**Hand-over after the visit: classroom drone**

The customer teaches programming to pupils from about ten years up. They want a small indoor quadcopter that pupils fly from their own code. We plan on 30,000 a year.

What they need:

- **Size:** no more than 150 x 150 mm over everything and 35 mm high, to fit their storage trays. No more than 45 g ready to fly.
- **Power:** one 3.7 V lithium cell, since school rules allow no more. Rated at 8 W in flight, for 0.13 hours (just under eight minutes) on a charge. Nearly empty, it must still lift a quarter more than its own weight.
- **Battery change:** pupils do it themselves, several times a lesson, without tools and without handling wires.
- **Knocks:** it will fly into walls and fall off desks (0.75 m) onto hard floors. A flat wall must never reach the blades.
- **Repair:** motors wear out. A teacher must be able to change one with simple hand tools, without soldering and without opening the body.
- **Programming:** Bluetooth Low Energy to the school's computers. It must hold its place over the floor by itself, with nothing set up in the room. If the link drops, the rotors stop.
- **Lights:** a program sets their colours. Pupils must see from across the room which way the aircraft points, and see the lights from above and below.
- **Tag game:** it fires forwards and is hit from behind, using the 38 kHz infrared of the sets they already own.

Use is indoors and dry, at room temperature. It carries no payload.

We mould plastics and rubber, press and machine metal, and build electronics. Our usual suppliers cover castings, turned parts, springs, extrusions, printed prototypes, laminates, cells, motors and fasteners.

The designer's answer:

**Four small rotors and what they may draw**

I start from the weight, because everything else follows from it. My budget is 37 g, but adding up the pieces with a roomy battery case gives about 39 g, so I size the drives for 39 g. That is 0.38 N, or 0.096 N per rotor.

Overall size limits the propellers. I put the shafts 33.5 mm from the middle in x and y, so neighbours stand 67 mm apart, and choose 48 mm propellers. The tips pass each other with 19 mm to spare. One rotor sweeps 1,810 mm². Its ideal airflow is √(0.096 / (2 × 1.2 × 0.00181)) = 4.7 m/s, which costs 0.45 W. A blade this small wastes about half, so I reckon on 0.53 mN m at 17,900 rpm, or 1.0 W at the shaft.

The 150 mm limit would allow 56 mm propellers on shafts 76 mm apart. They need less power, but for the same thrust and blade shape the torque grows with diameter: 0.53 × 56/48 = 0.62 mN m. The 7 x 16 mm coreless motor I want is good for 0.6 mN m continuously. A gear stage would cure that, but then there are four sets of small teeth to survive every crash. I keep 48 mm and direct drive.

Each motor gives 0.6 mN m continuously against 0.53 in hover, and 1.7 at stall. Thrust goes with speed squared. I estimate 24,000 rpm flat out on a full cell and 21,300 on a nearly empty one, so lift is (24.0/17.9)² = 1.8 and (21.3/17.9)² = 1.4 times the weight. Flat out on a full cell the torque rises by the same 1.8, to about 0.95 mN m, which the motor may give only in bursts. Two oiled sintered bushes in the bought motor carry the shaft.

The propellers are moulded PA6, in two hands so that the torques cancel. Each is pressed over 4 mm of the 0.8 mm shaft, with a bore 0.04 mm under size. I estimate that the relaxed fit still holds 30 N. At 0.4 mm radius that is 12 mN m, and still 3 with a bore 0.03 mm too wide, against 1.7 at the start.

**Keeping walls off the blades**

A full ring round each rotor protects best, but four rings of 32.2 mm radius take 810 mm of band. Two side guards, each running round a front rotor, in at the waist and round the rear one, would take about 390 mm. But they would leave an opening of about 46 mm at nose and tail, where a chair leg or a finger can get in, and that can hurt a child. So one band runs right round the aircraft, straight across nose and tail. It takes about 485 mm; the 2 × 46 mm more, at 3 mm² and 1.13 mg/mm³, add about 0.3 g. It stands 9 mm outside the blade tips on all four sides, so a flat wall meets the guard first. The guard is a single PA6 moulding. Its four open collars click over two barbs on each motor pod from below.

**A pack that a child can change**

The mean draw is about 2.2 A, or 8.1 W. A 300 mAh cell then lasts 0.3/2.2 = 0.136 h. I take a stock pouch cell of 7 x 20 x 30 mm. All four motors stalled draw 4 × 2.7 = 10.8 A, against the 15 A at which the protection trips. Flat out they draw 4 × 1.4 = 5.6 A, against its 8 A rating. Jammed rotors would thus overload the module without tripping it, with 2.7 × 3.7 = 10 W heating each motor. So the flight board reads each motor's current across a 10 mΩ resistor. A turning motor takes about half of what a stalled one takes at the same throttle. If one takes over three quarters for 0.2 s, which is longer than a start lasts, the controller stops all four. By then 10 × 0.2 = 2 J have gone into the jammed motor, enough to warm its 0.4 g copper rotor by 2 / (0.4 × 0.39) = 13 K. The cut-out is to be tested with held propellers.

A soft pack on a lead is lighter, but pupils would pull it out by the wires. I put the cell in a hard case that slides in from the tail and switches the aircraft on as it goes home. The case is a PA6 tray and lid, welded ultrasonically, with 0.6 mm above the cell for swelling. Two gold-plated brass plates on the lid meet two phosphor-bronze leaves under the flight board, each pressing with about 1.2 N. A ramped detent on the tray drops into a window in the belly and should let go at about 10 N.

The pack fills the belly from 2.9 to 11.8 mm above the floor, and the flight board lies over it at 13.4 mm. The optical flow sensor and its lens are 3.1 mm deep, and under the pack they would lift everything by that much. They go in the chin instead, ahead of the battery, with the height sensor beside them on a small board plugged under the flight board.

**Arms that carry leads and light**

The circuit board could itself be the frame, with motors on its arms. Then the leads lie bare and a broken arm means a new flight board. I use two PA6 shells, 0.8 mm thick, parted level at 15.2 mm. Each arm closes into an oval tube 6.2 mm wide and 7.3 mm high, and teeth and lips along its seam lock the halves together.

The tube holds the two motor leads and a milky polycarbonate light guide, which spreads a three-colour lamp to slots on top. Slots underneath let light out below. The eyes at the nose change colour too, and so does the tail's one lamp, behind a lens in the canopy's fin; a plain green one could not take the colour that a program sets. The software keeps the tail unlike the eyes, so pupils can tell the ends apart. The infrared emitter looks out of the nose, and two receivers look out of the rear wall.

The slots are the arm's weak place. Suppose only two strips of lower side wall carry the bending there, each 0.8 mm thick and about 2.9 mm high between slot and tooth gap. Full thrust of 0.17 N at 21 mm gives 3.6 N mm over 2 × 0.8 × 2.9² / 6 = 2.2 mm³, about 2 MPa. Even trebled at a slot's corner, that is 6 MPa against the 15 or so that moist nylon bears in fatigue, so flight is no problem. A fall is: the strips yield at about 40 MPa, or 40 × 2.2 / 21 = 4 N, which would take 0.38 × 750 / 4 = 71 mm to stop the aircraft. The whole tube has to be worked out, and the slots shortened or the walls thickened to suit, before drops are tried.

Each motor floats between two red silicone mouldings. The upper one is a damper under the motor cap. The lower one is also the landing foot, and its heel bears under the pod's floor, so a landing goes into the frame and not through the motor. The foot is hollow: its heel has a section of π(2.4² − 1.2²) = 13.6 mm² and can be drawn through a hole of 13.9 mm².

At 30,000 a year all the plastic and rubber justifies steel moulds, and the contacts a progressive die. The shells are therefore shaped to draw straight up or down. Only the upper shell's two rear openings and the motor caps' grooves need side action. The canopy is ABS and snaps on.

**Putting it together, and getting a motor out**

The feet go into the lower shell first. The joined boards follow, then the motors with their leads laid in the arms. The upper shell closes the body with four 1.4 mm screws from below, which also clamp the flight board. Dampers, caps, canopy, guard and propellers follow, and the pack slides in last.

To change a motor, the teacher levers off the propeller, unclips the canopy, unplugs the motor and takes out one cap screw. The 3.0 mm plug draws out through the arm between lips 3.2 mm apart, so the shells stay shut. All four sockets are wired alike, and the motor's own hand sets its direction. The lead colours are the only guard against fitting the wrong hand. That is too little: each pod must be marked with its colours, which the model doesn't show yet.

**What the brief gets**

- Size: met, at 133 x 133 x 29 mm against 150 x 150 x 35.
- Mass: met by calculation, at 37 g budgeted and about 39 g added up, against 45 g.
- 3.7 V: met, with a single lithium cell.
- 8 W and 0.13 h: to be tested. The sums give 8.1 W and 0.136 h, which uses the whole charge and leaves no reserve for an aged cell. To gain one, the cell must hold more or the draw must fall.
- Lift on a nearly empty pack: to be tested; 1.4 times the weight is estimated against 1.25.
- Battery change without tools or wires: met in layout. Pupils reach in under the guard's band and pull the pack by its smooth sides, which stand bare under the tail; it passes 8 mm below the band; their hold, the detent's force and the wear from several changes a lesson are to be tested.
- Flat wall clear of the blades: to be tested. There are 9 mm at rest, but the guard bends in a hard knock. It gives most across nose and tail, where the band runs free for 89 mm between struts; whether a finger or a chair leg can push it into the blades there is to be tested too. The sum is against it: even with its ends held fast, 1 N in the middle bends the moist PA6 band by 89³ / (192 × 1,000 × 0.24) = 15 mm there, and about 1.5 N would bring it to the blades on either side. It needs a thicker section or more struts there before release.
- Fall of 0.75 m: not shown. The arms are to be strengthened as their sum demands, then tested, above all at the arm slots.
- Motor change: to be tested. It takes a screwdriver and a propeller lever, and the shells stay shut. But the canopy's catches are square on top, so its sides must be squeezed in to free it; if that proves too stiff, they need a slope there. The customer has yet to say whether lifting the canopy, which bares the flight board, counts as opening the body.
- Bluetooth, holding place, and stopping on a lost link: to be tested. Stopping on a lost link rests on software, as there is no switch on the aircraft; sliding the pack out is the only other way for a pupil. That brings a hand close to running rotors, so a separate watchdog chip guards against software that hangs. When the flight program's pulse stays out for 0.2 s, the chip resets the controller, the motors' gates are pulled low, and the rotors stay off until a new start command.
- Lights: to be tested for brightness across a room. A program sets the colour of the eyes, arms and tail, and the software keeps the tail unlike the eyes.
- Tag game: emitter and receivers face as asked; range is to be tested, above all for shots from 3 to 7° above level, which the guard's band across the tail partly hides from the receivers.

design.py (build123d, millimetres) builds the pieces and their assembly, and ends with product, the parts list, where each made piece names the folder of its shop programs. Its other words: bodies: what moves as one, the first standing still; joins: how the copies of a body hold; joints: a tree, each at 0 in the pose drawn; flexible: thin and springy; cables: drawn only; order: each copy with the way it comes from, and how far; show: about six seconds of the product at work; yearly: how many are made in a year; spec: the ratings, loads, sizes and flows of such a product; drives: what moves each axis; balances: it walks, flies, swims or balances. Part 1 of 2:

FILE: design.py
"""A programmable educational quadcopter. The nose points to +y, the tail with the battery to -y."""

import math
from functools import cache
from itertools import combinations

from build123d import *


# ---- Layout
ROTOR = 33.5                        # each shaft from the middle, in x and in y
ARM = ROTOR * math.sqrt(2)
ARM_TURNS = (45, 135, 225, 315)     # front right, front left, rear left, rear right
BLADE_TURNS = (-41, 37, -43, 39)
SEAM = 15.2                         # where the shells meet
WALL = 0.8
PLAY = 0.1                          # between mouldings

# ---- Hull: half plans (x, y) at the seam, and heights from it (at y = 0, change per mm of y)
CHEST = [(0, -10), (8, -8.6), (13.2, -4.6), (15.4, 0.5), (15.8, 6), (15.3, 11), (13.4, 15.8), (9.8, 19.7), (5, 21.9), (0, 22.6)]
HAUNCH = [(0, 1.5), (8, 0.6), (12.8, -1.8), (14.9, -5.8), (15.1, -10), (14.1, -15), (11.6, -19.8), (7, -23.5), (0, -25)]
CHEST_TOP, CHEST_BOTTOM = (7.7, -0.09), (7.6, 0)
HAUNCH_TOP, HAUNCH_BOTTOM = (8, -0.05), (5.6, 0.03)
SHOULDER = 3.6                      # how far the top and bottom round in
CHEST_ROLL, HAUNCH_ROLL = 3, 5.5    # how much further their tops draw back from the waist, which leaves a valley in each shoulder
BEAD_W, BEAD_H, BEAD_Y = 0.7, 0.3, (-17.9, -8.5, -5)      # on each haunch along the canopy: its rear end, where it begins to sink, its front end
TAIL_Y, TAIL_LEAN = -18.9, 2.5      # the rear wall
BLEND, TAIL_R = 2.2, 0.6            # how far a blend reaches to each side of a crease; the rear wall's edge
# arms: distance from the middle, half width, height above and depth below the seam
FRONT_ARM = [(16, 4.2, 4.4, 5.4), (20, 3.9, 4, 5.1), (22.5, 3.4, 3.5, 4.5), (25, 3.2, 3.3, 4.2), (28, 3.1, 3.2, 4.1), (44, 3.1, 3.2, 4.1)]
REAR_ARM = [(16, 5, 6.2, 4.5), (19, 4.5, 4.6, 4.4), (21, 3.8, 3.8, 4.3), (23, 3.4, 3.4, 4.2), (25, 3.2, 3.3, 4.1), (28, 3.1, 3.2, 4.1), (44, 3.1, 3.2, 4.1)]
ARM_FLARE = [(16, 0), (37, 0), (39, 0.05), (41, 0.25), (43, 0.8), (44.6, 1.2)]      # how much each side swells into the pod
SLOT_FIRST, SLOT_PITCH, SLOTS, SLOT_W = 26.5, 2, 4, 1
SLOT_SPINE, SLOT_SILL, UNDER_SLOT = 1, 16, 2.8
TEETH_R, TOOTH_Y, TOOTH = (27, 30, 40.4), 2.5, (1.3, 0.8, 1.1)      # teeth in each arm's seam carry the shear: places; tip, depth and thickness
TOOTH_LEAN, TOOTH_PLAY = 10, 0.05
ARM_LIP_R, ARM_LIP_Y = (26.2, 41.2), (1.6, 2.22)        # lips of the upper arm reach into the lower one; a motor's plug passes between them
ARM_TONGUE_R = 4.5                                      # how near the shaft the upper arm ends under the cap
TONGUE_AT, TONGUE_TURN, TONGUE_W, TONGUE_TOP = (15.45, 0.8), -10, 2.6, 18
PORT_X, PORT_Z, PORT_D = 9, 20.5, 3.3       # the two openings in the rear wall
MUZZLE_D = 3                                # infrared emitter's opening in the nose
LIP_X, LIP = 6.35, (0.9, 0.9)               # two ribs reach behind the lower shell's rear wall
LIP_Y = TAIL_Y + WALL + PLAY + LIP[1] / 2
TAIL_WINDOW_W = 7                           # lets the tail lamp through the rear wall, behind the fin
TIE_Y, TIE_T, TIE_Z = -10.4, 0.8, 17.4      # a cross rib ties the two haunches, under the canopy
LUG_Y, LUG_X, LUG_TURN, LUG_W, LUG_Z = 1, 11.5, -13, 3, 20.2    # catches for the canopy

# ---- Canopy: y, half width and height of the belt, half width and height of the brow, height of the ridge
CANOPY = [(-25.2, 2.2, 25.6, 2, 27.2, 27.9), (-19, 4.3, 24.4, 3.8, 26.1, 27.3), (-13.3, 6.4, 23.8, 5.8, 25.6, 27.2), (-7, 9, 23.3, 8.1, 25.6, 27.7),
          (-0.6, 11.1, 22.9, 9.9, 25.5, 28.1), (5.8, 12.3, 22.4, 10.9, 24.9, 27.9), (12, 12.1, 21.6, 10.6, 23.9, 26.8), (16, 11, 20.9, 9.4, 23, 25.5),
          (18.2, 9.4, 20.5, 8, 22.5, 24.6), (19.8, 7.5, 20.3, 6.3, 22.1, 23.7), (20.9, 5.4, 20.1, 4.5, 21.8, 22.9), (21.4, 3.9, 20, 3.2, 21.6, 22.4), (21.7, 2.5, 20, 2, 21.5, 22)]
CANOPY_LEAN = [(-26, 6.5), (-21, 6.5), (-17, 4), (-8, 1.5), (22, 1.5)]
CANOPY_WALL = 1
DECK = 19                                   # the canopy's rim
FIN_TOP, FIN_HEEL = (-25.1, 27), (-20.4, 14.9)
TAIL_LENS, LENS_T = (0.7, 11.2), 1.1        # from the heel, up the slope
LENS_W, LENS_CORNER = (7.8, 3.1), 0.6       # across its lower and upper edge
EYE, EYE_CORNER = [(15, 13.4), (15, 24), (5.2, 24), (2.3, 19.8), (10.7, 13.4)], 1.3       # the window's plan; the seat is its lower edge
EYE_SEAT = ((13, 22.6), (21, 20.2))         # y, z at both ends
EYE_PIPE_AT, EYE_PIPE_D, EYE_PIPE_H = (6.9, 17.4), 1.2, 2.8       # takes the light of the lamp below
BARB = 0.5
GLUE = 0.03

# ---- Pods, about the shaft; +x points outboard
POD_FLOOR, POD_RIM, FLANGE_Z = 2.7, 16, 13.2
CUP_R, SEAT_R, FLANGE_R = 4.85, 5.2, 5.95
BORE_R, SPIGOT_R, SPIGOT_Z = (4.05, 4.4), 5.1, 15
EAR_X, EAR_R, EAR_TOP, EAR_SEAT, EAR_BLEND = 6.6, 2.2, 18.4, 17.6, 2.5
KEY_W, KEY_Z = 2.6, 10.8
GAP_W = 3.8
NOTCH_TURN, NOTCH_W, NOTCH_H, FLUTE = 110, 2, 1.1, 0.2  # a shallow flute runs down the cup from each notch
CATCH_TURN, CATCH_W, CATCH_H = 70, 1.7, 0.45            # two barbs hold the guard's collar up against the flange
CATCH_RAMP, CATCH_FLANK = 15, 55                        # it goes on with 5 N, and comes off with 25 N
CAP_TOP, CAP_R, CAP_ROOF = 22.7, 5, 0.7
GROOVE_Z, GROOVE_H, GROOVE_DEEP, GROOVE_TURNS = 18.4, 1, 0.4, (55, 125)
RING_R, RING_TOP, TOE = 3.35, 23.3, (1.35, 0.9)
FOOT_HOLE_R, HEEL_R, HEEL_H = 2.1, 2.4, 0.4             # the foot's heel bears under the cup's floor
HOLLOW_R, HOLLOW_Z = (0.7, 1.2), 1.2                    # the foot is hollow down to its toe, so that the heel's section is less than the hole's
SLEEVE, SLEEVE_GRIP = 2, 0.12                           # how far the rubber mounts reach over the can, and how far it squeezes them

# ---- Motor: coreless 716, 0.8 mm shaft
MOTOR_D, MOTOR_L, MOTOR_Z = 7, 16, 5.4
SHAFT_D, SHAFT_OUT, SHAFT_TIP = 0.8, 6, 0.3
MOTOR_TOP = MOTOR_Z + MOTOR_L
SHAFT_TOP = MOTOR_TOP + SHAFT_OUT
LEAD_D, LEAD_PITCH, BRUSH_TERMINAL = 0.5, 1.2, 0.6

# ---- Propeller: radius, leading and trailing edge in plan, pitch angle, height on the blade's axis
BLADE = [(1, 1.2, -1.3, 46, 25.8), (2.5, 1.7, -2.2, 38, 25.8), (5, 2.4, -3.2, 30, 25.9), (9, 2.9, -3.9, 24.5, 26), (13, 3, -3.9, 22, 26.1), (17, 2.8, -3.4, 20, 26.2),
         (20.5, 2.3, -2.6, 19, 26.2), (22.8, 1.8, -1.9, 18, 26.2), (24, 1.1, -1.1, 18, 26.2)]
BLADE_T, CAMBER, TIP_ROUND = (0.7, 0.65), 0.04, 0.7      # thickness at the root and at the tip; the edges keep the 0.2 that the mould fills
FOIL = [(0, 0.32), (0.06, 0.76), (0.3, 1), (0.65, 0.96), (0.86, 0.76), (1, 0.32)]       # shares of the chord from the leading edge, and of the thickness
HUB_R, HUB_Z, HUB_TOP = 1.75, 22.4, 29
# The bore grips all the way from its lead-in, over 4 mm of the shaft. Conditioned, it is pressed on with about 70 N, and comes off with the kit's propeller tool.
# Relaxed, it holds 30 N and 12 mN m; a bore 0.03 too wide still holds 7 N and 3 mN m, against 0.2 N of thrust and 1.7 mN m at the start.
HUB_GRIP, HUB_LEAD = 0.04, 0.7

# ---- Guard
BAND_R, WAIST_R, BAND_Z = 32.2, 14.8, (23, 26.2)
BAND_INSIDE, BAND_OUTSIDE = (-1.5, -0.5, -0.1), (-0.5, 0.45, 0.8)     # from BAND_R: at the bottom, middle and top
PIP_R, PIP_H = (0.2, 0.4), 0.4      # under the band, in the middle of the waist
STRUT_TURNS = (0, 70)
STRUT = [(5.6, 12.9, 10.1), (16.5, 12.9, 10.1), (20.2, 13.5, 10.9), (23, 15.3, 12.3), (25.7, 18.3, 15), (28.4, 21.5, 18.7), (30.4, 24, 21.4), (32.1, 25.4, 23.8)]   # radius, top, bottom
STRUT_W = (1, 0.8)
COLLAR_Z, COLLAR_R, COLLAR_PLAY = (9.6, FLANGE_Z), (6.05, 6.45), 0.02
COLLAR_GAP = 2                      # under the arm: each collar is an open clip that springs over the pod's barbs

# ---- Battery and its bay
PACK_W, PACK_Y, PACK_WALL = 21.9, (-18.8, 13.1), 0.6
CELL, CELL_R, TERRACE, CELL_TAB_X = (20, 30, 7), 1.4, (17, 2.5, 0.3), 6.6       # pouch cell 702030, its sealed terrace within that length
TAPE, SWELL = (16, 22, 0.1), 0.6                        # under the cell, and the room above it
PACK_FLOOR = 2.9
PACK_Z = (PACK_FLOOR, PACK_FLOOR + 2 * PACK_WALL + TAPE[2] + CELL[2] + SWELL)
PACK_R, PACK_CORNER, PACK_LEAN = 1.8, 2.1, (1, 0.6)     # the round edges lead it into the bay; draft outside and inside
# The shear joint lies wholly within the tray's wall, so that nothing of the lid stands in the cell's room.
WELD_WALL, WELD_RIM = 0.7, 0.4                          # the wall at the seam, and what its rebate leaves of it
WELD_LIP, WELD_SHEAR, WELD_DEEP = 0.9, 0.2, 0.5         # the depth of the lid's lip, its interference in the rim, and how deep it melts in
WELD_TRAP, WELD_KEY = 0.4, 4                            # the flash trap under the lip; the front wall stays whole over this width, which clocks the lid and takes the gate
BAY_PLAY, BAY_LEAD, BELLY_Y, GRIP_W, GRIP_TOP = 0.2, 0.4, -8, 10, 14.7
GRIP_RELIEF = (1.7, 0.5)                                # off each top corner of the grip, across and down
RAIL_X, RAIL_Z = 6.4, 13.5
DETENT_Y, DETENT_W, DETENT_H = -2.6, 5, 0.6
DETENT_WINDOW = (14, 2.2)                               # frees a strip of the belly, which springs
KEEPER_AT, KEEPER = (10.7, -9.8), (2, 2.6)              # two ledges hold the pack down over the detent
SKID_Y, SKID_W = (4, 12.6), 0.8                         # parts the terminals, and holds the pack's nose down under the flight board
PROTECTION, PROTECTION_Z, BULKHEAD_T = (16, 0.6, 5.2), 5.1, 0.7
TERMINAL_X, TERMINAL_W, TERMINAL_T, TERMINAL_Y, TERMINAL_LEG, TERMINAL_BEND = 2.8, 3.6, 0.25, (5.5, 11.3), 3.2, 0.3
LEAF_Y, LEAF_W, LEAF_T, LEAF_BEND, LEAF_PIN, LEAF_HOLE = -0.3, 3.4, 0.2, 0.6, 0.9, 1.2
LEAF_FOOT, LEAF_SLOPE, LEAF_TOE, LEAF_TIP = 2.1, 8.7, 25, 0.5

# ---- Boards, all
BOARD_T, BOARD_Z, STACK_H = 0.8, 13.4, 1
BOARD_TOP, SENSOR_Z = BOARD_Z + BOARD_T, BOARD_Z - STACK_H - BOARD_T
EYE_LAMP, TAIL_LAMP, EMITTER_Y = (5.6, 17.2), (0, -15.3), 19.3
TAB_W, TAB_END, LAMP_R = 3.2, 26.5, 24.4
POSTS = [(s * 13.25, y) for y in (6, -9.8) for s in (1, -1)]
SENSOR_RESTS, REST_R = [(s * 9.3, 15) for s in (1, -1)], 0.7      # stand just under the sensor board, so that it cannot come unplugged
SENSOR_PLAN = [(10.2, 13.6), (10.2, 16), (5.2, 20.2)]
SOCKETS = [(8.2, 8.4, 0), (-8.2, 8.4, 0), (-7.9, -7.6, 180), (7.9, -7.6, 180)]      # x, y, turn; in the order of the arms
SOCKET = (4.2, 4.5, 1.55)           # Molex Pico-EZmate 78171, two poles at 1.2
PLUG, PLUG_GRIP = (3, 3.5, 1.15), 0.04
RECEIVER_Y, RECEIVER_PITCH, RECEIVER_HOLE = -14.6, 1.27, 0.7
STACK_SOCKET, STACK_PLUG = (4.7, 2.6, 0.95), (3.9, 1.6, 0.8)      # Molex SlimStack 502426 and 502430, 8 ways at 0.4
FLOW_Y, FLOW_CHIP, FLOW_LENS_D, RANGER_AT = 16.9, (6, 6, 1.4), 3.8, (5.7, 16.5)
BAROMETER_AT, BAROMETER, FOAM = (0, 14.6), (2.5, 2, 0.95), (4.4, 3.5)
GUIDE_R, GUIDE_Z, GUIDE_W = (24, 36.4), (16.4, 17.45), (3, 1.4)   # under the arm's roof, above the way of the motor's plug
GUIDE_PIN_R, GUIDE_PIN_D = 34.9, 1

# ---- Screws: pan-head tapping screws of 1.4 mm, their length
PILOT_D, CLEAR_D, HEAD_D, WELL_D, BOSS_R = 1.1, 1.6, 2.7, 2.95, 1.45
SCREW_L = 5
SCREW_SEAT = BOARD_Z - WALL

UP = (Align.CENTER, Align.CENTER, Align.MIN)
DOWN = (Align.CENTER, Align.CENTER, Align.MAX)


# ---- Geometry shared by the pieces

def tan(degrees):
    return math.tan(math.radians(degrees))


def between(rows, s):
    """The row at s, on curves that pass through the rows and never overshoot them."""
    k = max(0, min(len(rows) - 2, sum(r[0] <= s for r in rows) - 1))
    a, b = rows[k], rows[k + 1]
    h = b[0] - a[0]
    t = (s - a[0]) / h

    def slope(i, c):
        p, q = ((rows[j + 1][c] - rows[j][c]) / (rows[j + 1][0] - rows[j][0]) for j in (max(i - 1, 0), min(i, len(rows) - 2)))
        return 2 * p * q / (p + q) if p * q > 0 else 0

    return [(1 + 2 * t) * (1 - t) ** 2 * a[c] + t * (1 - t) ** 2 * h * slope(k, c) + t * t * (3 - 2 * t) * b[c] + t * t * (t - 1) * h * slope(k + 1, c) for c in range(1, len(a))]


def on_arms(r, z=0):
    return [Rot(0, 0, turn) * Pos(r, 0, z) for turn in ARM_TURNS]


def both_sides(x, y, z, turn=0):
    return [Location((s * x, y, z), (0, 0, turn if s > 0 else 180 - turn)) for s in (1, -1)]


def on_seam(face):
    return all(abs(edge.position_at(0.5).Z - SEAM) < 1e-3 for edge in face.edges())


def solid(faces):
    sewn = Solid(Shell(faces))
    return sewn if sewn.volume > 0 else Solid(sewn.wrapped.Reversed())


def dome(plan, rise, roll, side, inset):
    """Half a body above (side 1) or below (-1) the seam, lofted through its contour lines; above, they draw back by roll from the plan's first point."""
    half = [Vector(*p) for p in plan]
    curve = Edge.make_spline(half + [Vector(-p.X, p.Y) for p in half[-2:0:-1]], periodic=True)
    spots = [(curve.position_at(k / 28), curve.tangent_at(k / 28)) for k in range(28)]
    turn = Vector(0, 0, 1 if plan[0][1] < plan[-1][1] else -1)
    rings = []
    for high, deep in ((0, 0), (0.2, 0.018), (0.4, 0.05), (0.58, 0.115), (0.74, 0.225), (0.87, 0.39), (0.96, 0.66), (1, 1)):
        points = [p + turn.cross(t) * (inset + (SHOULDER - inset) * deep) for p, t in spots]
        points = [p + Vector(0, turn.Z * roll * deep * (side > 0) * ((p.Y - plan[-1][1]) / (plan[0][1] - plan[-1][1])) ** 2) for p in points]
        points = [Vector(p.X, p.Y, SEAM + side * high * (rise[0] + rise[1] * p.Y - inset)) for p in points]
        rings.append(Wire([Edge.make_spline(points, periodic=True, parameters=list(range(29)))]))
    return Solid.make_loft(rings)


def arm(rows, side, inset):
    """Half an arm along +x, oval, flaring into the body and, outside only, into the pod."""
    sections = []
    for r in (16, 17.5, 19, 20.5, 22, 23.5, 25, 26.5, 28, 30, 33, 36, 38.5, 41, 42.8, 44.6 - inset):
        half, up, down = (v - inset * math.hypot(1, (w - v) / 0.1) for v, w in zip(between(rows, r), between(rows, r - 0.1)))
        half += 0 if inset else between(ARM_FLARE, r)[0]
        high = up if side > 0 else -down
        points = [(r, half * y, SEAM + high * z) for y, z in ((1, 0), (0.945, 0.37), (0.735, 0.73), (0.38, 0.945), (0, 1), (-0.38, 0.945), (-0.735, 0.73), (-0.945, 0.37), (-1, 0))]
        crown = Edge.make_spline(points, [Vector(0, -0.02 * half, way * 0.38 * high) for way in (1, -1)], parameters=list(range(9)), scale=False)
        sections.append(Wire([crown, Edge.make_line(points[-1], points[0])]))
    return solid([Face(face.outer_wire()) if on_seam(face) else face for face in Solid.make_loft(sections).faces()])


def blend(crease, faces, flats):
    """The round that fills a crease between two curved faces; it runs out toward the flat ones, and its edges sink into the skin."""
    sections = []
    for k in range(17):
        at = crease @ (k / 16)
        level = abs(at.Z - SEAM) < 1e-3
        along = Vector(0, 0, 1) if level else crease % (k / 16)
        normals = [face.normal_at(at) for face in faces]
        reach = min(BLEND, 0.2 + 0.5 * min(flat.distance_to(at) for flat in flats))
        ends = []
        for face, own, other in zip(faces, normals, normals[::-1]):
            way = along.cross(own).normalized()
            spot = face.closest_points(Vertex(at + way * math.copysign(reach, way.dot(other))))[0]
            ends.append(spot - face.normal_at(spot) * 0.06)
        a, middle, b, root = (Vector(p.X, p.Y, SEAM) if level else p for p in (ends[0], at, ends[1], at - (normals[0] + normals[1]) * 0.4 * reach))
        sections.append(Wire([Edge.make_bezier(a, middle, b), Edge.make_line(b, root), Edge.make_line(root, a)]))
    return solid([*Shell.make_loft(sections).faces(), *(Face(end) if on_seam(end) else Face.make_surface(end) for end in (sections[0], sections[-1]))])


@cache
def hull(side, inset=0):
    """Chest, haunches and the four arms, above or below the seam, blended into each other; with inset, the room inside."""
    rear_wall = Plane((0, TAIL_Y + inset, SEAM), x_dir=(1, 0, 0), z_dir=(0, 1, -side * tan(TAIL_LEAN)))
    with BuildPart() as body:
        add(dome(HAUNCH, HAUNCH_TOP if side > 0 else HAUNCH_BOTTOM, HAUNCH_ROLL, side, inset))
        split(bisect_by=rear_wall)
        flats = [face for face in body.faces().filter_by(GeomType.PLANE) if not on_seam(face)]
        if not inset:
            fillet([edge for edge in body.faces().sort_by(Axis.Y)[0].edges() if not on_seam(edge)], TAIL_R)
        add(dome(CHEST, CHEST_TOP if side > 0 else CHEST_BOTTOM, CHEST_ROLL, side, inset))
        add([arm(FRONT_ARM if turn < 180 else REAR_ARM, side, inset).rotate(Axis.Z, turn) for turn in ARM_TURNS])
        if not inset:
            skins = [face for face in body.faces().filter_by(GeomType.BSPLINE) if face.area > 40]
            creases = [(edge, (a, b)) for a, b in combinations(skins, 2) for edge in a.edges() if edge in b.edges() and edge.length > 2 * BLEND]
            add([blend(edge, faces, flats) for edge, faces in creases])
    return body.part


def hollowed(body, room):
    """The body as a shell round the room; both stand open on the seam."""
    mouths = [face for face in room.faces() if on_seam(face)]
    rim = [part for face in body.faces() if on_seam(face) for part in face.cut(*mouths).faces()]
    return solid([face for face in (*body.faces(), *room.faces()) if not on_seam(face)] + rim)


def canopy_rows(inset):
    nose, rows = CANOPY[-1][0], []
    for y in (-26, -24, -22, -19.5, -17, -14, -11, -8, -5, -2, 1, 4, 7, 9.5, 12, 14, 15.8, 17.3, 18.5, 19.5, 20.3, 20.9, 21.4, nose):
        here = between(CANOPY, y)
        flare = (here[0] - between(CANOPY, y - 0.05)[0]) / 0.05
        side = inset / math.hypot(1, flare)
        at = y + side * flare if y < nose else y - inset
        _, belt, _, edge, ridge = between(CANOPY, at)
        drop = inset * math.hypot(1, (ridge - between(CANOPY, at - 0.05)[4]) / 0.05)
        rows.append((at, here[0] - side, belt - 0.55 * drop, here[2] - 0.8 * side, edge - 0.8 * drop, ridge - 1.04 * drop, between(CANOPY_LEAN, y)[0]))
    return rows


@cache
def canopy_body(inset=0):
    """Skirt, belt, brow and ridged roof, lofted from the fin to the nose."""
    sections, foot = [], FIN_HEEL[1] - 1
    for y, half, belt, brow, edge, ridge, lean in canopy_rows(inset):
        base, waist, corner, top = Vector(half + (belt - foot) * tan(lean), y, foot), Vector(half, y, belt), Vector(brow, y, edge), Vector(0, y, ridge)
        crown = Vector(0.6 * brow, y, ridge - 0.42 * (ridge - edge))
        knee = waist + (waist - base).normalized() * 0.3 * (edge - belt)
        below, above = corner + (knee - corner) * 0.2, corner + (crown - corner) * 0.1
        right = [Edge.make_line(base, waist), Edge.make_bezier(waist, knee, below), Edge.make_bezier(below, corner, above), Edge.make_bezier(above, crown, top)]
        sections.append(Wire([*right, *(e.mirror(Plane.YZ) for e in right[::-1]), Edge.make_line((-base.X, y, foot), base)]))
    return Solid.make_loft(sections)


@cache
def canopy_opening(wider=0):
    """The canopy's plan with its play, from the deck up."""
    right = [(y, half + wider + (belt - DECK) * tan(lean)) for y, half, belt, *_, lean in canopy_rows(-1.2 * PLAY)]
    with BuildPart() as opening:
        with BuildSketch(Plane.XY.offset(DECK)):
            with BuildLine():
                sides = [Spline([(s * x, y) for y, x in right]) for s in (1, -1)]
                Line(sides[0] @ 0, sides[1] @ 0)
                Line(sides[0] @ 1, sides[1] @ 1)
            make_face()
        extrude(amount=10, dir=(0, 0, 1))
    return opening.part


def haunch_beads():
    """The bead that runs along the canopy on top of each haunch, and sinks toward the waist."""
    top = lambda y: SEAM + HAUNCH_TOP[0] + HAUNCH_TOP[1] * y
    rear, crest, front = BEAD_Y
    with BuildPart() as beads:
        with BuildSketch(Plane.YZ):
            Polygon((rear, DECK + 1), (front, DECK + 1), (front, top(front) - 3 * BEAD_H), (crest, top(crest) + BEAD_H), (rear + 0.3, top(rear + 0.3) + BEAD_H), (rear, top(rear) - BEAD_H), align=None)
        extrude(amount=15, both=True)
        add(canopy_opening(BEAD_W), mode=Mode.INTERSECT)
    return beads.part


def fin_plane():
    """The fin's rear face; its z points out, its y up the slope."""
    return Plane((0, *FIN_HEEL), x_dir=(1, 0, 0), z_dir=(0, FIN_HEEL[1] - FIN_TOP[1], FIN_TOP[0] - FIN_HEEL[0]))


def lens_half(at):
    return (LENS_W[0] + (LENS_W[1] - LENS_W[0]) * (at - TAIL_LENS[0]) / (TAIL_LENS[1] - TAIL_LENS[0])) / 2


def lens_seat(gap=GLUE):
    """The rebate in the fin that the tail lens is glued into; it runs out through the heel."""
    knee = TAIL_LENS[0] + LENS_CORNER
    right = [(lens_half(knee) + gap + 0.1, -2), (lens_half(knee) + gap, knee), (LENS_W[1] / 2 + gap, TAIL_LENS[1] + gap)]
    with BuildPart() as seat:
        with BuildSketch(fin_plane().offset(GLUE - gap - LENS_T)) as outline:
            Polygon(*right, *[(-x, y) for x, y in right[::-1]], align=None)
            fillet(outline.vertices().group_by(Axis.Y)[-1], LENS_CORNER + gap)
        extrude(amount=2 * LENS_T)
    return seat.part


def eye_plane():
    (y0, z0), (y1, z1) = EYE_SEAT
    return Plane((0, y0, z0), x_dir=(1, 0, 0), z_dir=(0, z0 - z1, y1 - y0))


@cache
def eye_window(gap=0):
    with BuildPart() as window:
        with BuildSketch(Plane.XY.offset(DECK)) as plan:
            Polygon(*EYE, align=None)
            fillet(plan.vertices(), EYE_CORNER)
            if gap:
                offset(amount=gap)
        extrude(amount=8, dir=(0, 0, 1))
        split(bisect_by=eye_plane())
    return window.part


@cache
def arm_slots():
    """The light slots on both shoulders of each upper arm."""
    with BuildPart() as slots:
        with BuildSketch(Plane.XY.offset(SLOT_SILL)):
            with Locations(*on_arms(SLOT_FIRST + SLOT_PITCH * (SLOTS - 1) / 2)):
                with GridLocations(SLOT_PITCH, SLOT_SPINE + 4, SLOTS, 2):
                    SlotOverall(4, SLOT_W, rotation=90)
        extrude(amount=4)
    return slots.part


def tooth_places():
    return [arm * Pos(0, s * (TOOTH_Y + between(ARM_FLARE, r)[0]), 0) for r in TEETH_R for arm in on_arms(r, SEAM) for s in (1, -1)]


@cache
def tooth_gaps():
    """The gaps in the lower arms' rims that take the teeth of the upper ones."""
    deep = TOOTH[1] + TOOTH_PLAY
    with BuildPart() as gaps:
        with BuildSketch(*[Plane(place * Pos(0, 0, -deep)) for place in tooth_places()]):
            Rectangle(TOOTH[0] + TOOTH_PLAY, 2 * WALL)
        extrude(amount=deep, taper=-TOOTH_LEAN)
    return gaps.part


@cache
def trough(half, bottom, top, radius, y0, y1, lean=1):
    """A battery-shaped block, rounded along its lower long edges, with draft on all four sides."""
    more = (top - bottom) * tan(lean)
    with BuildPart() as block:
        with BuildSketch(Plane.XZ) as section:
            Polygon((-half, bottom), (half, bottom), (half + more, top), (-half - more, top), align=None)
            fillet(section.vertices().group_by(Axis.Y)[0], radius)
        extrude(amount=40, both=True)
        with BuildSketch(Plane.YZ):
            Polygon((y0, bottom), (y1, bottom), (y1 + more, top), (y0 - more, top), align=None)
        extrude(amount=20, both=True, mode=Mode.INTERSECT)
    return block.part


def bay(more=0, rear=-30):
    """The battery's room, as wide at its floor as the pack is at its lid, which leaves 0.15 a side; with more, that much further out."""
    return trough(PACK_W / 2 + more, PACK_Z[0] - more, PACK_Z[1] + BAY_PLAY, PACK_R + more, rear, PACK_Y[1] + more)


def bay_mouth(y):
    """The lead-in of the bay, where it begins at y."""
    sections = [bay(more, at).faces().sort_by(Axis.Y)[0].outer_wire() for more, at in ((BAY_LEAD - PLAY, y - PLAY), (-PLAY, y + BAY_LEAD + PLAY))]
    return Solid.make_loft(sections, ruled=True)


def cup_r(z):
    return CUP_R + (SEAT_R - CUP_R) * (z - POD_FLOOR) / (FLANGE_Z - POD_FLOOR)


def ear_plan():
    """The screw's ear, blended into the pod."""
    with BuildSketch() as plan:
        Circle(FLANGE_R - 0.4)
        SlotCenterPoint((EAR_X / 2, 0), (EAR_X, 0), 2 * EAR_R)
        fillet(plan.vertices().filter_by_position(Axis.X, 0, EAR_X - 1), EAR_BLEND)
    return plan.sketch


def catch_ways(less=0, bottom=COLLAR_Z[0] - CATCH_H):
    """The notches in the flange over the two barbs, which free them from the mould; a tooth of the cap closes their tops."""
    sections = []
    for z in (bottom, POD_RIM):
        rise = z - COLLAR_Z[0] + CATCH_H
        x0, x1, half = cup_r(COLLAR_Z[0]) - PLAY - rise * tan(0.6) + less, FLANGE_R + rise * tan(3), CATCH_W / 2 + rise * tan(3) - less
        sections.append(Wire.make_polygon([(x0, -half, z), (x1, -half, z), (x1, half, z), (x0, half, z)]))
    return [Solid.make_loft(sections, ruled=True).rotate(Axis.Z, s * CATCH_TURN) for s in (1, -1)]


# ---- Shells

@cache
def pod_body():
    with BuildPart() as pod:
        with BuildSketch(Plane.XZ) as profile:
            Polygon((0, POD_FLOOR), (CUP_R, POD_FLOOR), (SEAT_R, FLANGE_Z), (FLANGE_R - 0.05, FLANGE_Z), (FLANGE_R, SEAM - 0.3), (FLANGE_R, POD_RIM), (0, POD_RIM), align=None)
            fillet(profile.vertices().group_by(Axis.Y)[0].sort_by(Axis.X)[-1], 1)
        revolve(axis=Axis.Z)
        with BuildSketch(Plane.XY.offset(FLANGE_Z)):
            add(ear_plan())
        extrude(amount=POD_RIM - FLANGE_Z)
        with Locations(*[Rot(0, 0, s * NOTCH_TURN) * Pos(SEAT_R + 1.05, 0, FLANGE_Z) for s in (1, -1)]):
            Box(2, NOTCH_W, NOTCH_H, align=UP, mode=Mode.SUBTRACT)
        with BuildSketch(*[Plane.XZ.rotated((0, 0, s * NOTCH_TURN)) for s in (1, -1)]):
            Polygon((CUP_R - FLUTE, POD_FLOOR), (FLANGE_R, POD_FLOOR), (FLANGE_R, FLANGE_Z), (SEAT_R - FLUTE, FLANGE_Z), align=None)
        extrude(amount=NOTCH_W / 2, both=True, mode=Mode.SUBTRACT)
        add(catch_ways(), mode=Mode.SUBTRACT)
        root, top = cup_r(COLLAR_Z[0]) - 0.03, COLLAR_Z[0]
        crest, back = top - CATCH_H / tan(CATCH_FLANK), 0.3
        with BuildSketch(*[Plane.XZ.rotated((0, 0, s * CATCH_TURN)) for s in (1, -1)]):
            Polygon((root - back, top + back / tan(CATCH_FLANK)), (root - back, crest - 0.2 - (CATCH_H + back) / tan(CATCH_RAMP)), (root + CATCH_H, crest - 0.2), (root + CATCH_H, crest), align=None)
        extrude(amount=CATCH_W / 2, both=True)
        with BuildSketch(Plane.XY.offset(KEY_Z)):       # the key that clocks the guard's collar
            SlotCenterPoint((EAR_X / 2, 0), (EAR_X, 0), KEY_W)
        extrude(amount=FLANGE_Z - KEY_Z)
    return pod.part


@cache
def pod_room():
    floor = POD_FLOOR + WALL
    with BuildPart() as room:
        with BuildSketch(Plane.XZ):
            Polygon((0, 0), (FOOT_HOLE_R, 0), (FOOT_HOLE_R, floor - 0.3), (FOOT_HOLE_R + 0.3, floor), (BORE_R[0] - 0.3, floor), (BORE_R[0], floor + 0.3), (BORE_R[1], SPIGOT_Z), (SPIGOT_R + 0.05, SPIGOT_Z),
                    (SPIGOT_R + 0.05, POD_RIM - 0.3), (SPIGOT_R + 0.2, POD_RIM), (0, POD_RIM), align=None)
        revolve(axis=Axis.Z)
        with BuildSketch(Plane.YZ.offset(-2)):          # the way for the leads; the upper arm's tongue lies in its top
            with Locations((0, SEAM)):
                SlotOverall(2 * (FRONT_ARM[-1][3] - WALL - PLAY), GAP_W, rotation=90)
        extrude(amount=-4.5)
        with Locations((EAR_X, 0, POD_RIM)):
            Cylinder(PILOT_D / 2, POD_RIM - EAR_SEAT + SCREW_L + 0.8, align=DOWN)
    return room.part


@cache
def make_lower_shell():
    """Belly, lower arms and the four motor cups, with the battery bay and the posts of the flight board."""
    with BuildPart() as room:
        add(hull(-1, WALL))
        for x, y in POSTS:      # each post runs out into the side wall
            with BuildSketch(Plane.XY.offset(BOARD_Z)):
                SlotCenterPoint((x + math.copysign(2, x), y), (x, y), WELL_D + 1.2)
            extrude(amount=-7, taper=-0.6, mode=Mode.SUBTRACT)
        with Locations(*[(x, y, SENSOR_Z - PLAY) for x, y in SENSOR_RESTS]):
            Cone(REST_R + 0.07, REST_R, 4, align=DOWN, mode=Mode.SUBTRACT)
    with BuildPart() as body:
        add(hull(-1))
        add(bay(WALL, BELLY_Y))
    with BuildPart() as shell:
        add(hollowed(body.part, room.part))
        with Locations(*on_arms(ARM)):
            add(pod_body())
        add(bay(), mode=Mode.SUBTRACT)
        add(bay_mouth(BELLY_Y), mode=Mode.SUBTRACT)
        with Locations(*on_arms(ARM)):
            add(pod_room(), mode=Mode.SUBTRACT)
        with Locations(*both_sides(*KEEPER_AT, PACK_Z[1] + BAY_PLAY)):
            Box(*KEEPER, WALL, align=UP)
        with BuildSketch(Plane.YZ):     # lead-ins under the rear wall and the ledges
            with Locations(*[(y, PACK_Z[1] + BAY_PLAY) for y in (TAIL_Y + 0.15, KEEPER_AT[1] - KEEPER[1] / 2)]):
                Polygon((-0.3, -0.1), (BAY_LEAD + 0.1, -0.1), (-0.3, BAY_LEAD + 0.3), align=None)
        extrude(amount=PACK_W / 2 + PLAY, both=True, mode=Mode.SUBTRACT)
        # tongues that cross the seam
        with Locations(*both_sides(*TONGUE_AT, SEAM, TONGUE_TURN)) as places:
            planes = [Plane(place * Rot(90, 0, 0)) for place in places]
        with BuildSketch(*planes):
            Polygon((-0.75, 0), (-0.03, 0), (-0.16, TONGUE_TOP - SEAM), (-0.75, TONGUE_TOP - SEAM), align=None)
        extrude(amount=TONGUE_W / 2, both=True)
        add(tooth_gaps(), mode=Mode.SUBTRACT)
        # the way for the battery's grip and terminals through the rear wall
        with Locations((0, TAIL_Y, PACK_Z[1])):
            Box(GRIP_W + 2 * BAY_PLAY, 4, 6, align=UP, mode=Mode.SUBTRACT)
        with Locations((0, TAIL_Y, RAIL_Z)):
            Box(2 * RAIL_X, 4, 3, align=UP, mode=Mode.SUBTRACT)
        add(muzzle(), mode=Mode.SUBTRACT)
        # screw wells
        with Locations(*[(x, y, SCREW_SEAT) for x, y in POSTS]):
            Cone(WELL_D / 2 + 0.11, WELL_D / 2, 11, align=DOWN, mode=Mode.SUBTRACT)
            Cylinder(CLEAR_D / 2, WALL, align=UP, mode=Mode.SUBTRACT)
        # windows of the two downward sensors and of the battery's detent
        with BuildSketch(Plane.XY.offset(2)):
            with Locations((0, FLOW_Y)):
                Circle(FLOW_LENS_D / 2 + 0.3)
            with Locations(RANGER_AT):
                RectangleRounded(5.2, 2.6, 0.6)
            with Locations((0, DETENT_Y)):
                RectangleRounded(*DETENT_WINDOW, 0.8)
        extrude(amount=SENSOR_Z - 3, mode=Mode.SUBTRACT)
        # light slots under the arms
        with BuildSketch(Plane.XY.offset(10)):
            with Locations(*on_arms(SLOT_FIRST + SLOT_PITCH * (SLOTS - 1) / 2)):
                with GridLocations(SLOT_PITCH, 0, SLOTS, 1):
                    SlotOverall(UNDER_SLOT, SLOT_W, rotation=90)
        extrude(amount=3.2, mode=Mode.SUBTRACT)
    return shell.part


def muzzle():
    return Solid.make_cylinder(MUZZLE_D / 2, 4, Plane((0, CHEST[-1][1] - 2, SEAM), z_dir=(0, 1, 0)))


def ports(length=4):
    """The two round openings in the rear wall, from inside out."""
    return [Solid.make_cylinder(PORT_D / 2, length, Plane((s * PORT_X, TAIL_Y + 2.2, PORT_Z), z_dir=(0, -1, 0))) for s in (1, -1)]


def tail_window():
    return Solid.extrude_taper(Face.make_rect(TAIL_WINDOW_W, 1.6, Plane((0, TAIL_Y + WALL / 2, SEAM))), (0, 0, 5), -5)


@cache
def make_upper_shell():
    """Shoulders, haunches and upper arms, open under the canopy."""
    arm_end = FLANGE_R + PLAY
    with BuildPart() as room:
        add(hull(1, WALL))
        with Locations(*on_arms(ARM, SEAM - 1)):
            Cylinder(arm_end + WALL, 6, align=UP, mode=Mode.SUBTRACT)
        with Locations(*[(x, y, BOARD_TOP) for x, y in POSTS]):
            Cone(BOSS_R, BOSS_R + 0.1, 10, align=UP, mode=Mode.SUBTRACT)
        for x, y in POSTS:      # a web ties each boss to the side wall
            with BuildSketch(Plane.XY.offset(BOARD_TOP)):
                with Locations((x + math.copysign(2, x), y)):
                    Rectangle(4, 1.9)
            extrude(amount=10, taper=-0.6, mode=Mode.SUBTRACT)
        with BuildSketch(Plane.XY.offset(BOARD_TOP)):
            with Locations(*[(s * LIP_X, LIP_Y - WALL / 2) for s in (1, -1)]):
                Rectangle(LIP[0], LIP[1] + WALL)
        extrude(amount=10, taper=-0.6, mode=Mode.SUBTRACT)
        with Locations(*both_sides(LUG_X + 0.4, LUG_Y, LUG_Z, LUG_TURN)):
            Box(1.4, LUG_W, 4, align=UP, mode=Mode.SUBTRACT)
        with BuildSketch(Plane.XY.offset(TIE_Z)):
            with Locations((0, TIE_Y)):
                Rectangle(2 * POSTS[0][0], TIE_T)
        extrude(amount=8, taper=-0.6, mode=Mode.SUBTRACT)
        with Locations(*[arm * Pos(0, s * (ARM_LIP_Y[0] + 1), 0) for arm in on_arms(sum(ARM_LIP_R) / 2, SEAM - 1) for s in (1, -1)]):
            Box(ARM_LIP_R[1] - ARM_LIP_R[0], 2, 5, align=UP, mode=Mode.SUBTRACT)
        with Locations(*on_arms(GUIDE_PIN_R, GUIDE_Z[1])):      # seats of the light guides
            Box(3, 2.6, 1, align=UP, mode=Mode.SUBTRACT)
    with BuildPart() as body:
        add([hull(1), haunch_beads()])
        with Locations(*on_arms(ARM, SEAM - 1)):
            Cylinder(arm_end, 6, align=UP, mode=Mode.SUBTRACT)
    with BuildPart() as shell:
        add(hollowed(body.part, room.part))
        with Locations(*[(x, y, BOARD_TOP) for x, y in POSTS]):
            Cylinder(BOSS_R - 0.1, SEAM - BOARD_TOP, align=UP)
        with Locations(*[(s * LIP_X, LIP_Y, BOARD_TOP) for s in (1, -1)]):
            Box(*LIP, SEAM - BOARD_TOP, align=UP)
        # the tongue of each arm lies under the motor cap
        with Locations(*on_arms(ARM - ARM_TONGUE_R - 1, SEAM)):
            Box(2, GAP_W - 2 * PLAY, POD_RIM - SEAM - 0.05, align=UP)
        # lips and teeth lock each arm's halves into one tube
        (inner, outer), (tip, deep, thick) = ARM_LIP_Y, TOOTH
        with BuildSketch(*[Plane(arm * Plane.YZ.location) for arm in on_arms(ARM_LIP_R[0], SEAM)]):
            Polygon((inner, 0), (inner, -deep), (outer - 0.15, -deep), (outer, -0.3), (outer, 0), align=None)
            mirror(about=Plane.YZ)
        extrude(amount=ARM_LIP_R[1] - ARM_LIP_R[0])
        with BuildSketch(*[Plane(place * Plane.XZ.location) for place in tooth_places()]):
            Polygon((-tip / 2, -deep), (tip / 2, -deep), (tip / 2 + deep * tan(TOOTH_LEAN), 0), (-tip / 2 - deep * tan(TOOTH_LEAN), 0), align=None)
        extrude(amount=thick / 2, both=True)
        with Locations(*on_arms(GUIDE_PIN_R, GUIDE_Z[1])):
            Cone(GUIDE_PIN_D / 2 - 0.05, GUIDE_PIN_D / 2, 0.9, align=DOWN)
        add([canopy_opening(), muzzle(), *ports()], mode=Mode.SUBTRACT)
        add(tail_window(), mode=Mode.SUBTRACT)
        add(arm_slots(), mode=Mode.SUBTRACT)
        with Locations(*both_sides(*TONGUE_AT, SEAM, TONGUE_TURN)):
            Box(3, TONGUE_W + 2 * PLAY, TONGUE_TOP + PLAY - SEAM, align=UP, mode=Mode.SUBTRACT)
        for x, y in POSTS:      # the front bosses end at the deck, the rear ones are cored further
            with Locations((x, y, BOARD_TOP)):
                Cylinder(PILOT_D / 2, DECK - WALL - BOARD_TOP + (0 if y > 0 else 2.7), align=UP, mode=Mode.SUBTRACT)
    return shell.part


@cache
def canopy_room(inset):
    """The canopy's hollow; the fin's tip stays solid, and backs the top of the tail lens."""
    with BuildPart() as room:
        add(canopy_body(inset))
        outer, inner = (fin_plane().from_local_coords((0, TAIL_LENS[1] - LENS_CORNER, z)) for z in (1, -LENS_T - 0.7))
        with BuildSketch(Plane.YZ):
            Polygon((outer.Y, outer.Z), (inner.Y, inner.Z), (inner.Y + 0.4, 30), (outer.Y - 3, 30), align=None)
        extrude(amount=5, both=True, mode=Mode.SUBTRACT)
    return room.part


@cache
def make_canopy():
    with BuildPart() as canopy:
        add(canopy_body())
        add(canopy_room(CANOPY_WALL), mode=Mode.SUBTRACT)
        with BuildSketch(Plane.YZ):
            Polygon((30, DECK), (30, 35), (FIN_TOP[0] + 0.4, 35), FIN_TOP, FIN_HEEL, (TAIL_Y - 0.2, FIN_HEEL[1]), (TAIL_Y, DECK), align=None)
        extrude(amount=20, both=True, mode=Mode.INTERSECT)
        add([eye_window(GLUE), eye_window(GLUE).mirror(Plane.YZ), lens_seat()], mode=Mode.SUBTRACT)
        # barbs with a lead-in, under the lugs of the upper shell
        with BuildSketch(*[Plane(place * Rot(90, 0, 0)) for place in both_sides(LUG_X, LUG_Y, DECK, LUG_TURN)]):
            Polygon((-0.4, 0), (0.15, 0), (0.2 + BARB, 0.7), (0.2 + BARB, LUG_Z - DECK - 0.05), (-0.4, LUG_Z - DECK - 0.05), align=None)
        extrude(amount=LUG_W / 2 - 0.2, both=True)
    return canopy.part


@cache
def make_right_eye():
    with BuildPart() as lens:
        add(canopy_body())
        add(eye_window(), mode=Mode.INTERSECT)
        with Locations((*EYE_PIPE_AT, DECK)):
            Cone(EYE_PIPE_D / 2, EYE_PIPE_D / 2 + 0.1, EYE_PIPE_H, align=UP)
    return lens.part


@cache
def make_left_eye():
    with BuildPart() as lens:
        add(make_right_eye())
        mirror(about=Plane.YZ, mode=Mode.REPLACE)
    return lens.part


@cache
def make_tail_lens():
    """The fin's rear face; built lying, with that face on z = 0."""
    with BuildPart() as lens:
        with BuildSketch() as outline:
            right = [(lens_half(at), at) for at in TAIL_LENS]
            Polygon(*right, *[(-x, y) for x, y in right[::-1]], align=None)
            fillet(outline.vertices(), LENS_CORNER)
        extrude(amount=-LENS_T)
    return lens.part


@cache
def make_light_guide():
    """Lies under the slotted roof of an arm; its slanted end takes the light of the lamp below."""
    (r0, r1), high, (base, top) = GUIDE_R, GUIDE_Z[1] - GUIDE_Z[0], GUIDE_W
    with BuildPart() as guide:
        with BuildSketch(Plane.YZ.offset(r0)):
            Polygon((-base / 2, 0), (base / 2, 0), (base / 2 - 0.05, 0.65), (top / 2, high), (-top / 2, high), (0.05 - base / 2, 0.65), align=None)
        extrude(amount=r1 - r0)
        with BuildSketch(Plane.XZ):
            Polygon((r0, 0.3), (r0 + high - 0.3, high), (r0, high), align=None)
        extrude(amount=base, both=True, mode=Mode.SUBTRACT)
        with Locations((GUIDE_PIN_R, 0, 0)):
            Cone(GUIDE_PIN_D / 2, GUIDE_PIN_D / 2 + 0.08, high, align=UP, mode=Mode.SUBTRACT)
    return guide.part


# ---- Motor pods

def cap_grooves(reach=7):
    """A shallow groove on each flank of the cap."""
    floor = FLANGE_R + (CAP_R - FLANGE_R) * (GROOVE_Z + GROOVE_H / 2 - POD_RIM) / (CAP_TOP - POD_RIM) - GROOVE_DEEP
    section = Face(Wire.make_polygon([(floor, 0, GROOVE_Z), (reach, 0, GROOVE_Z), (reach, 0, GROOVE_Z + GROOVE_H), (floor, 0, GROOVE_Z + GROOVE_H)]))
    return [Solid.revolve(section.rotate(Axis.Z, start + GROOVE_TURNS[0]), GROOVE_TURNS[1] - GROOVE_TURNS[0], Axis.Z) for start in (0, 180)]


@cache
def make_motor_cap():
    roof = CAP_TOP - CAP_ROOF
    with BuildPart() as cap:
        with BuildSketch(Plane.XZ) as profile:
            Polygon((0, SPIGOT_Z + PLAY), (SPIGOT_R - 0.1, SPIGOT_Z + PLAY), (SPIGOT_R, SPIGOT_Z + 0.4), (SPIGOT_R, POD_RIM), (FLANGE_R, POD_RIM), (CAP_R, CAP_TOP), (0, CAP_TOP), align=None)
            fillet(profile.vertices().group_by(Axis.Y)[-1].sort_by(Axis.X)[-1], 0.7)
        revolve(axis=Axis.Z)
        add(cap_grooves(), mode=Mode.SUBTRACT)
        with BuildSketch(Plane.XY.offset(POD_RIM)):
            add(ear_plan())
        extrude(amount=EAR_TOP - POD_RIM)
        # two teeth clock it, and close the flange's notches down to their windows
        with BuildPart() as teeth:
            add(catch_ways(PLAY / 2, FLANGE_Z + NOTCH_H))
            with Locations((0, 0, FLANGE_Z)):
                Cylinder(FLANGE_R - 0.03, POD_RIM - FLANGE_Z, align=UP, mode=Mode.INTERSECT)
        with Locations((-SPIGOT_R, 0, POD_RIM)):        # the way for the upper arm's tongue
            Box(3, GAP_W, 2, align=DOWN, mode=Mode.SUBTRACT)
        # the saddle that meets the arm
        with BuildPart() as saddle:
            with BuildSketch(Plane.YZ):
                with Locations((0, SEAM)):
                    Ellipse(FRONT_ARM[-1][1] + ARM_FLARE[-1][1], FRONT_ARM[-1][2] + 0.6)
            extrude(amount=-FLANGE_R)
            with Locations((0, 0, POD_RIM)):
                Cone(FLANGE_R - 0.02, FLANGE_R - 0.1, 4, align=UP, mode=Mode.INTERSECT)
        with BuildSketch(Plane.XZ):
            Polygon((0, SPIGOT_Z), (BORE_R[1], SPIGOT_Z), (BORE_R[1] - 0.05, POD_RIM + 1), (4.1, roof - SLEEVE - 0.6), (4.05, roof), (RING_R, roof), (RING_R, CAP_TOP), (0, CAP_TOP), align=None)
        revolve(axis=Axis.Z, mode=Mode.SUBTRACT)
        with Locations((EAR_X, 0, EAR_SEAT)):
            Cone(WELL_D / 2 - 0.05, WELL_D / 2, 5.5, align=UP, mode=Mode.SUBTRACT)
            Cylinder(CLEAR_D / 2, EAR_SEAT - POD_RIM, align=DOWN, mode=Mode.SUBTRACT)
    return cap.part

@cache
def make_motor_damper():
    """Sits on the can's top; its neck shows as the red ring round the hub."""
    roof, can = CAP_TOP - CAP_ROOF, MOTOR_D / 2 - SLEEVE_GRIP
    with BuildPart() as damper:
        with BuildSketch(Plane.XZ) as profile:
            Polygon((can, MOTOR_TOP - SLEEVE + 0.4), (can + 0.2, MOTOR_TOP - SLEEVE), (4.1, MOTOR_TOP - SLEEVE), (4.05, roof + 0.1), (RING_R, roof + 0.1), (RING_R, RING_TOP), (RING_R - 1, RING_TOP), (RING_R - 1, MOTOR_TOP), (can, MOTOR_TOP), align=None)
            fillet(profile.vertices().group_by(Axis.Y)[-1], 0.45)
        revolve(axis=Axis.Z)
    return damper.part


@cache
def make_foot():
    """Carries the can, and is buttoned through the cup's floor: a 1.2 mm pin in its hollow pushes on the toe, which draws the heel through. The heel takes a landing into the frame."""
    floor, can, neck = POD_FLOOR + WALL, MOTOR_D / 2 - SLEEVE_GRIP, FOOT_HOLE_R - PLAY
    with BuildPart() as foot:
        with BuildSketch(Plane.XZ) as profile:
            with BuildLine():
                toe = ThreePointArc((0, 0), (0.8, 0.25), TOE)
                Polyline(toe @ 1, (HEEL_R, POD_FLOOR - HEEL_H), (HEEL_R, POD_FLOOR), (neck, POD_FLOOR), (neck, floor - 0.4), (neck + 0.4, floor), (BORE_R[0] - 0.3, floor),
                         (BORE_R[0], floor + 0.3), (BORE_R[0] + 0.1, MOTOR_Z + SLEEVE), (can + 0.2, MOTOR_Z + SLEEVE), (can, MOTOR_Z + SLEEVE - 0.4), (can, MOTOR_Z),
                         (2.2, MOTOR_Z), (2.1, floor + 0.5), (HOLLOW_R[1] + 0.3, floor + 0.5), (HOLLOW_R[1], floor), (HOLLOW_R[1], POD_FLOOR - HEEL_H), (HOLLOW_R[0], HOLLOW_Z), (0, HOLLOW_Z), toe @ 0)
            make_face()
            fillet(profile.vertices().sort_by_distance((neck, POD_FLOOR))[0], PLAY)
        revolve(axis=Axis.Z)
        with Locations((-MOTOR_D / 2, 0, floor + 0.5)):     # the way out for the leads
            Box(4, LEAD_PITCH + LEAD_D + 0.5, 4, align=UP, mode=Mode.SUBTRACT)
    return foot.part


@cache
def make_motor_case():
    """Can, end cap, hollow magnet and the two sintered bushes; z = 0 at the end cap."""
    can, bore = MOTOR_D / 2, SHAFT_D / 2 + 0.02
    with BuildPart() as case:
        with BuildSketch(Plane.XZ):
            Polygon((0, 0), (can, 0), (can, MOTOR_L - 0.3), (can - 0.3, MOTOR_L), (1.3, MOTOR_L), (1.3, MOTOR_L + 0.4), (bore, MOTOR_L + 0.4), (bore, MOTOR_L - 1.6), (0.8, MOTOR_L - 1.6),
                    (0.8, 6), (bore, 6), (bore, 4.4), (2.4, 4.4), (2.4, MOTOR_L - 1), (can - 0.4, MOTOR_L - 1), (can - 0.4, 2.6), (1.1, 2.6), (1.1, 0.8), (0, 0.8), align=None)
        revolve(axis=Axis.Z)
        with GridLocations(0, LEAD_PITCH, 1, 2):    # brush terminals
            Box(BRUSH_TERMINAL, LEAD_D, BRUSH_TERMINAL, align=DOWN)
    return case.part


@cache
def make_motor_rotor():
    """Shaft, commutator and the self-supporting coil cup."""
    shaft, top = SHAFT_D / 2, MOTOR_L + SHAFT_OUT
    with BuildPart() as rotor:
        with BuildSketch(Plane.XZ):
            Polygon((0, 0.85), (0.75, 0.85), (0.75, 3), (2.95, 3), (2.95, MOTOR_L - 1.6), (2.6, MOTOR_L - 1.6), (2.6, 3.9), (1, 3.9), (1, 4.35), (shaft, 4.35), (shaft, top - SHAFT_TIP), (shaft - 0.1, top), (0, top), align=None)
        revolve(axis=Axis.Z)
    return rotor.part


# ---- Propellers and guards

BLADE_STATIONS = (1, 1.8, 2.8, 4, 5.5, 7.5, 10, 12.5, 15, 17.5, 19.5, 21, 22.2, 23.1, 23.7, 24)


def foil(r, hand, side=0):
    """The blade's back (side 1), camber line (0) or face (-1) at radius r, from the leading to the trailing edge."""
    lead, trail, pitch, z = between(BLADE, r)
    thick = (BLADE_T[0] + (BLADE_T[1] - BLADE_T[0]) * r / BLADE[-1][0]) / math.cos(math.radians(pitch))
    chord, edge, fullness = lead - trail, FOIL[-1][1], min(1, (BLADE[-1][0] + 0.1 - r) / TIP_ROUND)
    return [Vector(r, hand * (lead - s * chord), z + (lead - s * chord) * tan(pitch) + 4 * CAMBER * chord * s * (1 - s) + side * (edge + (share - edge) * fullness) * thick / 2) for s, share in FOIL]


def propeller(hand):
    sections = []
    for r in BLADE_STATIONS:
        back, face = foil(r, hand, 1), foil(r, hand, -1)
        skins = [Edge.make_spline(points, parameters=[math.sqrt(s + 0.02) for s, _ in FOIL]) for points in (back, face)]
        sections.append(Wire([skins[0], Edge.make_line(back[-1], face[-1]), skins[1], Edge.make_line(face[0], back[0])]))
    with BuildPart() as prop:
        with BuildSketch(Plane.XZ) as profile:
            Polygon((0, HUB_Z), (HUB_R - 0.1, HUB_Z), (HUB_R, HUB_Z + 2), (HUB_R, HUB_TOP), (0, HUB_TOP), align=None)
            fillet(profile.vertices().group_by(Axis.Y)[-1].sort_by(Axis.X)[-1], HUB_R - 0.2)
        revolve(axis=Axis.Z)
        with PolarLocations(0, 2):
            add(Solid.make_loft(sections))
        with Locations((0, 0, HUB_Z)):
            Cylinder((SHAFT_D - HUB_GRIP) / 2, SHAFT_TOP - HUB_Z, align=UP, mode=Mode.SUBTRACT)     # the shaft's end stops it clear of the motor
            Cone(SHAFT_D / 2 + 0.3, (SHAFT_D - HUB_GRIP) / 2, HUB_LEAD, align=UP, mode=Mode.SUBTRACT)
        with Locations((0, 0, HUB_TOP)):
            Cylinder(SHAFT_D / 2, 0.3, align=DOWN, mode=Mode.SUBTRACT)
    return prop.part


@cache
def make_anticlockwise_propeller():
    return propeller(1)


@cache
def make_clockwise_propeller():
    with BuildPart() as prop:
        add(make_anticlockwise_propeller())
        mirror(about=Plane.XZ, mode=Mode.REPLACE)
    return prop.part


def band_path():
    """The right half: from the middle of the nose round the front rotor, in at the waist, round the rear one and to the middle of the tail."""
    shaft, waist = Vector(ROTOR, ROTOR), Vector(ROTOR + math.sqrt((BAND_R + WAIST_R) ** 2 - ROTOR ** 2), 0)
    nose, tip, side, turn = Vector(0, ROTOR + BAND_R), shaft + Vector(0, BAND_R), shaft + Vector(BAND_R, 0), shaft + (waist - shaft).normalized() * BAND_R
    rear = lambda p: Vector(p.X, -p.Y)
    return Wire([Edge.make_line(nose, tip), Edge.make_three_point_arc(tip, side, turn), Edge.make_three_point_arc(turn, waist - Vector(WAIST_R, 0), rear(turn)),
                 Edge.make_three_point_arc(rear(turn), rear(side), rear(tip)), Edge.make_line(rear(tip), rear(nose))])


STRUT_STATIONS = (5.6, 9, 12.5, 15.5, 18, 20, 22, 24, 26, 28, 29.6, 31, STRUT[-1][0])
GUARD_PODS = [Location((ROTOR, s * ROTOR, 0), (0, 0, s * 45)) for s in (1, -1)]


@cache
def arm_saddle():
    """The notch in a guard's collar that the arm lies in."""
    with BuildPart() as notch:
        with BuildSketch(Plane.YZ.offset(-3)):
            with Locations((0, SEAM)):
                Ellipse(FRONT_ARM[-1][1] + ARM_FLARE[-1][1] + PLAY, FRONT_ARM[-1][3] + 0.2)
        extrude(amount=-4)
    return notch.part


@cache
def make_guard():
    (low, high), (foot, head) = BAND_Z, COLLAR_Z
    sections = []
    for r in STRUT_STATIONS:
        top, bottom = between(STRUT, r)
        sections.append(Wire.make_polygon([(r, -STRUT_W[1] / 2, bottom), (r, STRUT_W[1] / 2, bottom), (r, STRUT_W[0] / 2, top), (r, -STRUT_W[0] / 2, top)]))
    path = band_path()
    with BuildPart() as guard:
        with BuildSketch(Plane(path @ 0, x_dir=(0, 1, 0), z_dir=(1, 0, 0))):
            with BuildLine():
                inside, outside = (ThreePointArc(*zip(xs, (low, (low + high) / 2, high))) for xs in (BAND_INSIDE, BAND_OUTSIDE))
                Line(inside @ 0, outside @ 0)
                Line(inside @ 1, outside @ 1)
            make_face()
        sweep(path=path)
        with Locations(((path @ 0.5).X + (BAND_INSIDE[0] + BAND_OUTSIDE[0]) / 2, 0, low)):
            Cone(*PIP_R, PIP_H, align=DOWN)
        with Locations(*[Location((ROTOR, s * ROTOR, 0), (0, 0, s * turn)) for s in (1, -1) for turn in STRUT_TURNS]):
            add(Solid.make_loft(sections))
        with Locations(*[pod * Pos(0, 0, foot) for pod in GUARD_PODS]):
            Cone(*COLLAR_R, head - foot, align=UP)
        with BuildSketch(Plane.XY.offset(head)):
            with Locations(*GUARD_PODS):
                SlotCenterPoint((EAR_X / 2, 0), (EAR_X, 0), 2 * EAR_R + 0.1)
        extrude(amount=foot - head, taper=1)
        with BuildPart(mode=Mode.PRIVATE) as seat:
            with BuildSketch(Plane.XZ):
                Polygon((0, foot), (cup_r(foot) + COLLAR_PLAY, foot), (cup_r(head - 0.5) + COLLAR_PLAY, head - 0.5), (SEAT_R + 0.3, head), (0, head), align=None)
            revolve(axis=Axis.Z)
        with Locations(*GUARD_PODS):
            add(seat.part, mode=Mode.SUBTRACT)
        with BuildSketch(Plane.XY.offset(KEY_Z - PLAY)):
            with Locations(*GUARD_PODS):
                SlotCenterPoint((EAR_X / 2, 0), (EAR_X, 0), KEY_W + PLAY)
        extrude(amount=4, mode=Mode.SUBTRACT)
        with Locations(*GUARD_PODS):
            add(arm_saddle(), mode=Mode.SUBTRACT)
            with Locations((-SEAT_R, 0, foot)):
                Box(4, COLLAR_GAP, head - foot, align=UP, mode=Mode.SUBTRACT)
        mirror(about=Plane.YZ)      # the left half closes the band at nose and tail
    return guard.part


# ---- Battery

LID_Z = PACK_Z[1] - PACK_WALL
CELL_Y, CELL_Z = PACK_Y[0] + WELD_WALL + 0.2, PACK_Z[0] + PACK_WALL + TAPE[2]
TERRACE_Z = CELL_Z + 0.8
PROTECTION_Y = TERMINAL_Y[1] - TERMINAL_T


def pack_plan(inset):
    with BuildSketch() as plan:
        with Locations((0, sum(PACK_Y) / 2)):
            RectangleRounded(PACK_W - 2 * inset, PACK_Y[1] - PACK_Y[0] - 2 * inset, PACK_CORNER - inset)
    return plan.sketch


@cache
def pack(wall=0, floor=0):
    """The tray's outside; with wall and floor, the room inside."""
    with BuildPart() as block:
        with BuildSketch(Plane.XY.offset(LID_Z)):
            add(pack_plan(wall))
        extrude(amount=PACK_Z[0] + floor - LID_Z, taper=PACK_LEAN[wall > 0])
        fillet(block.faces().sort_by(Axis.Z)[0].edges(), PACK_R - floor)
    return block.part
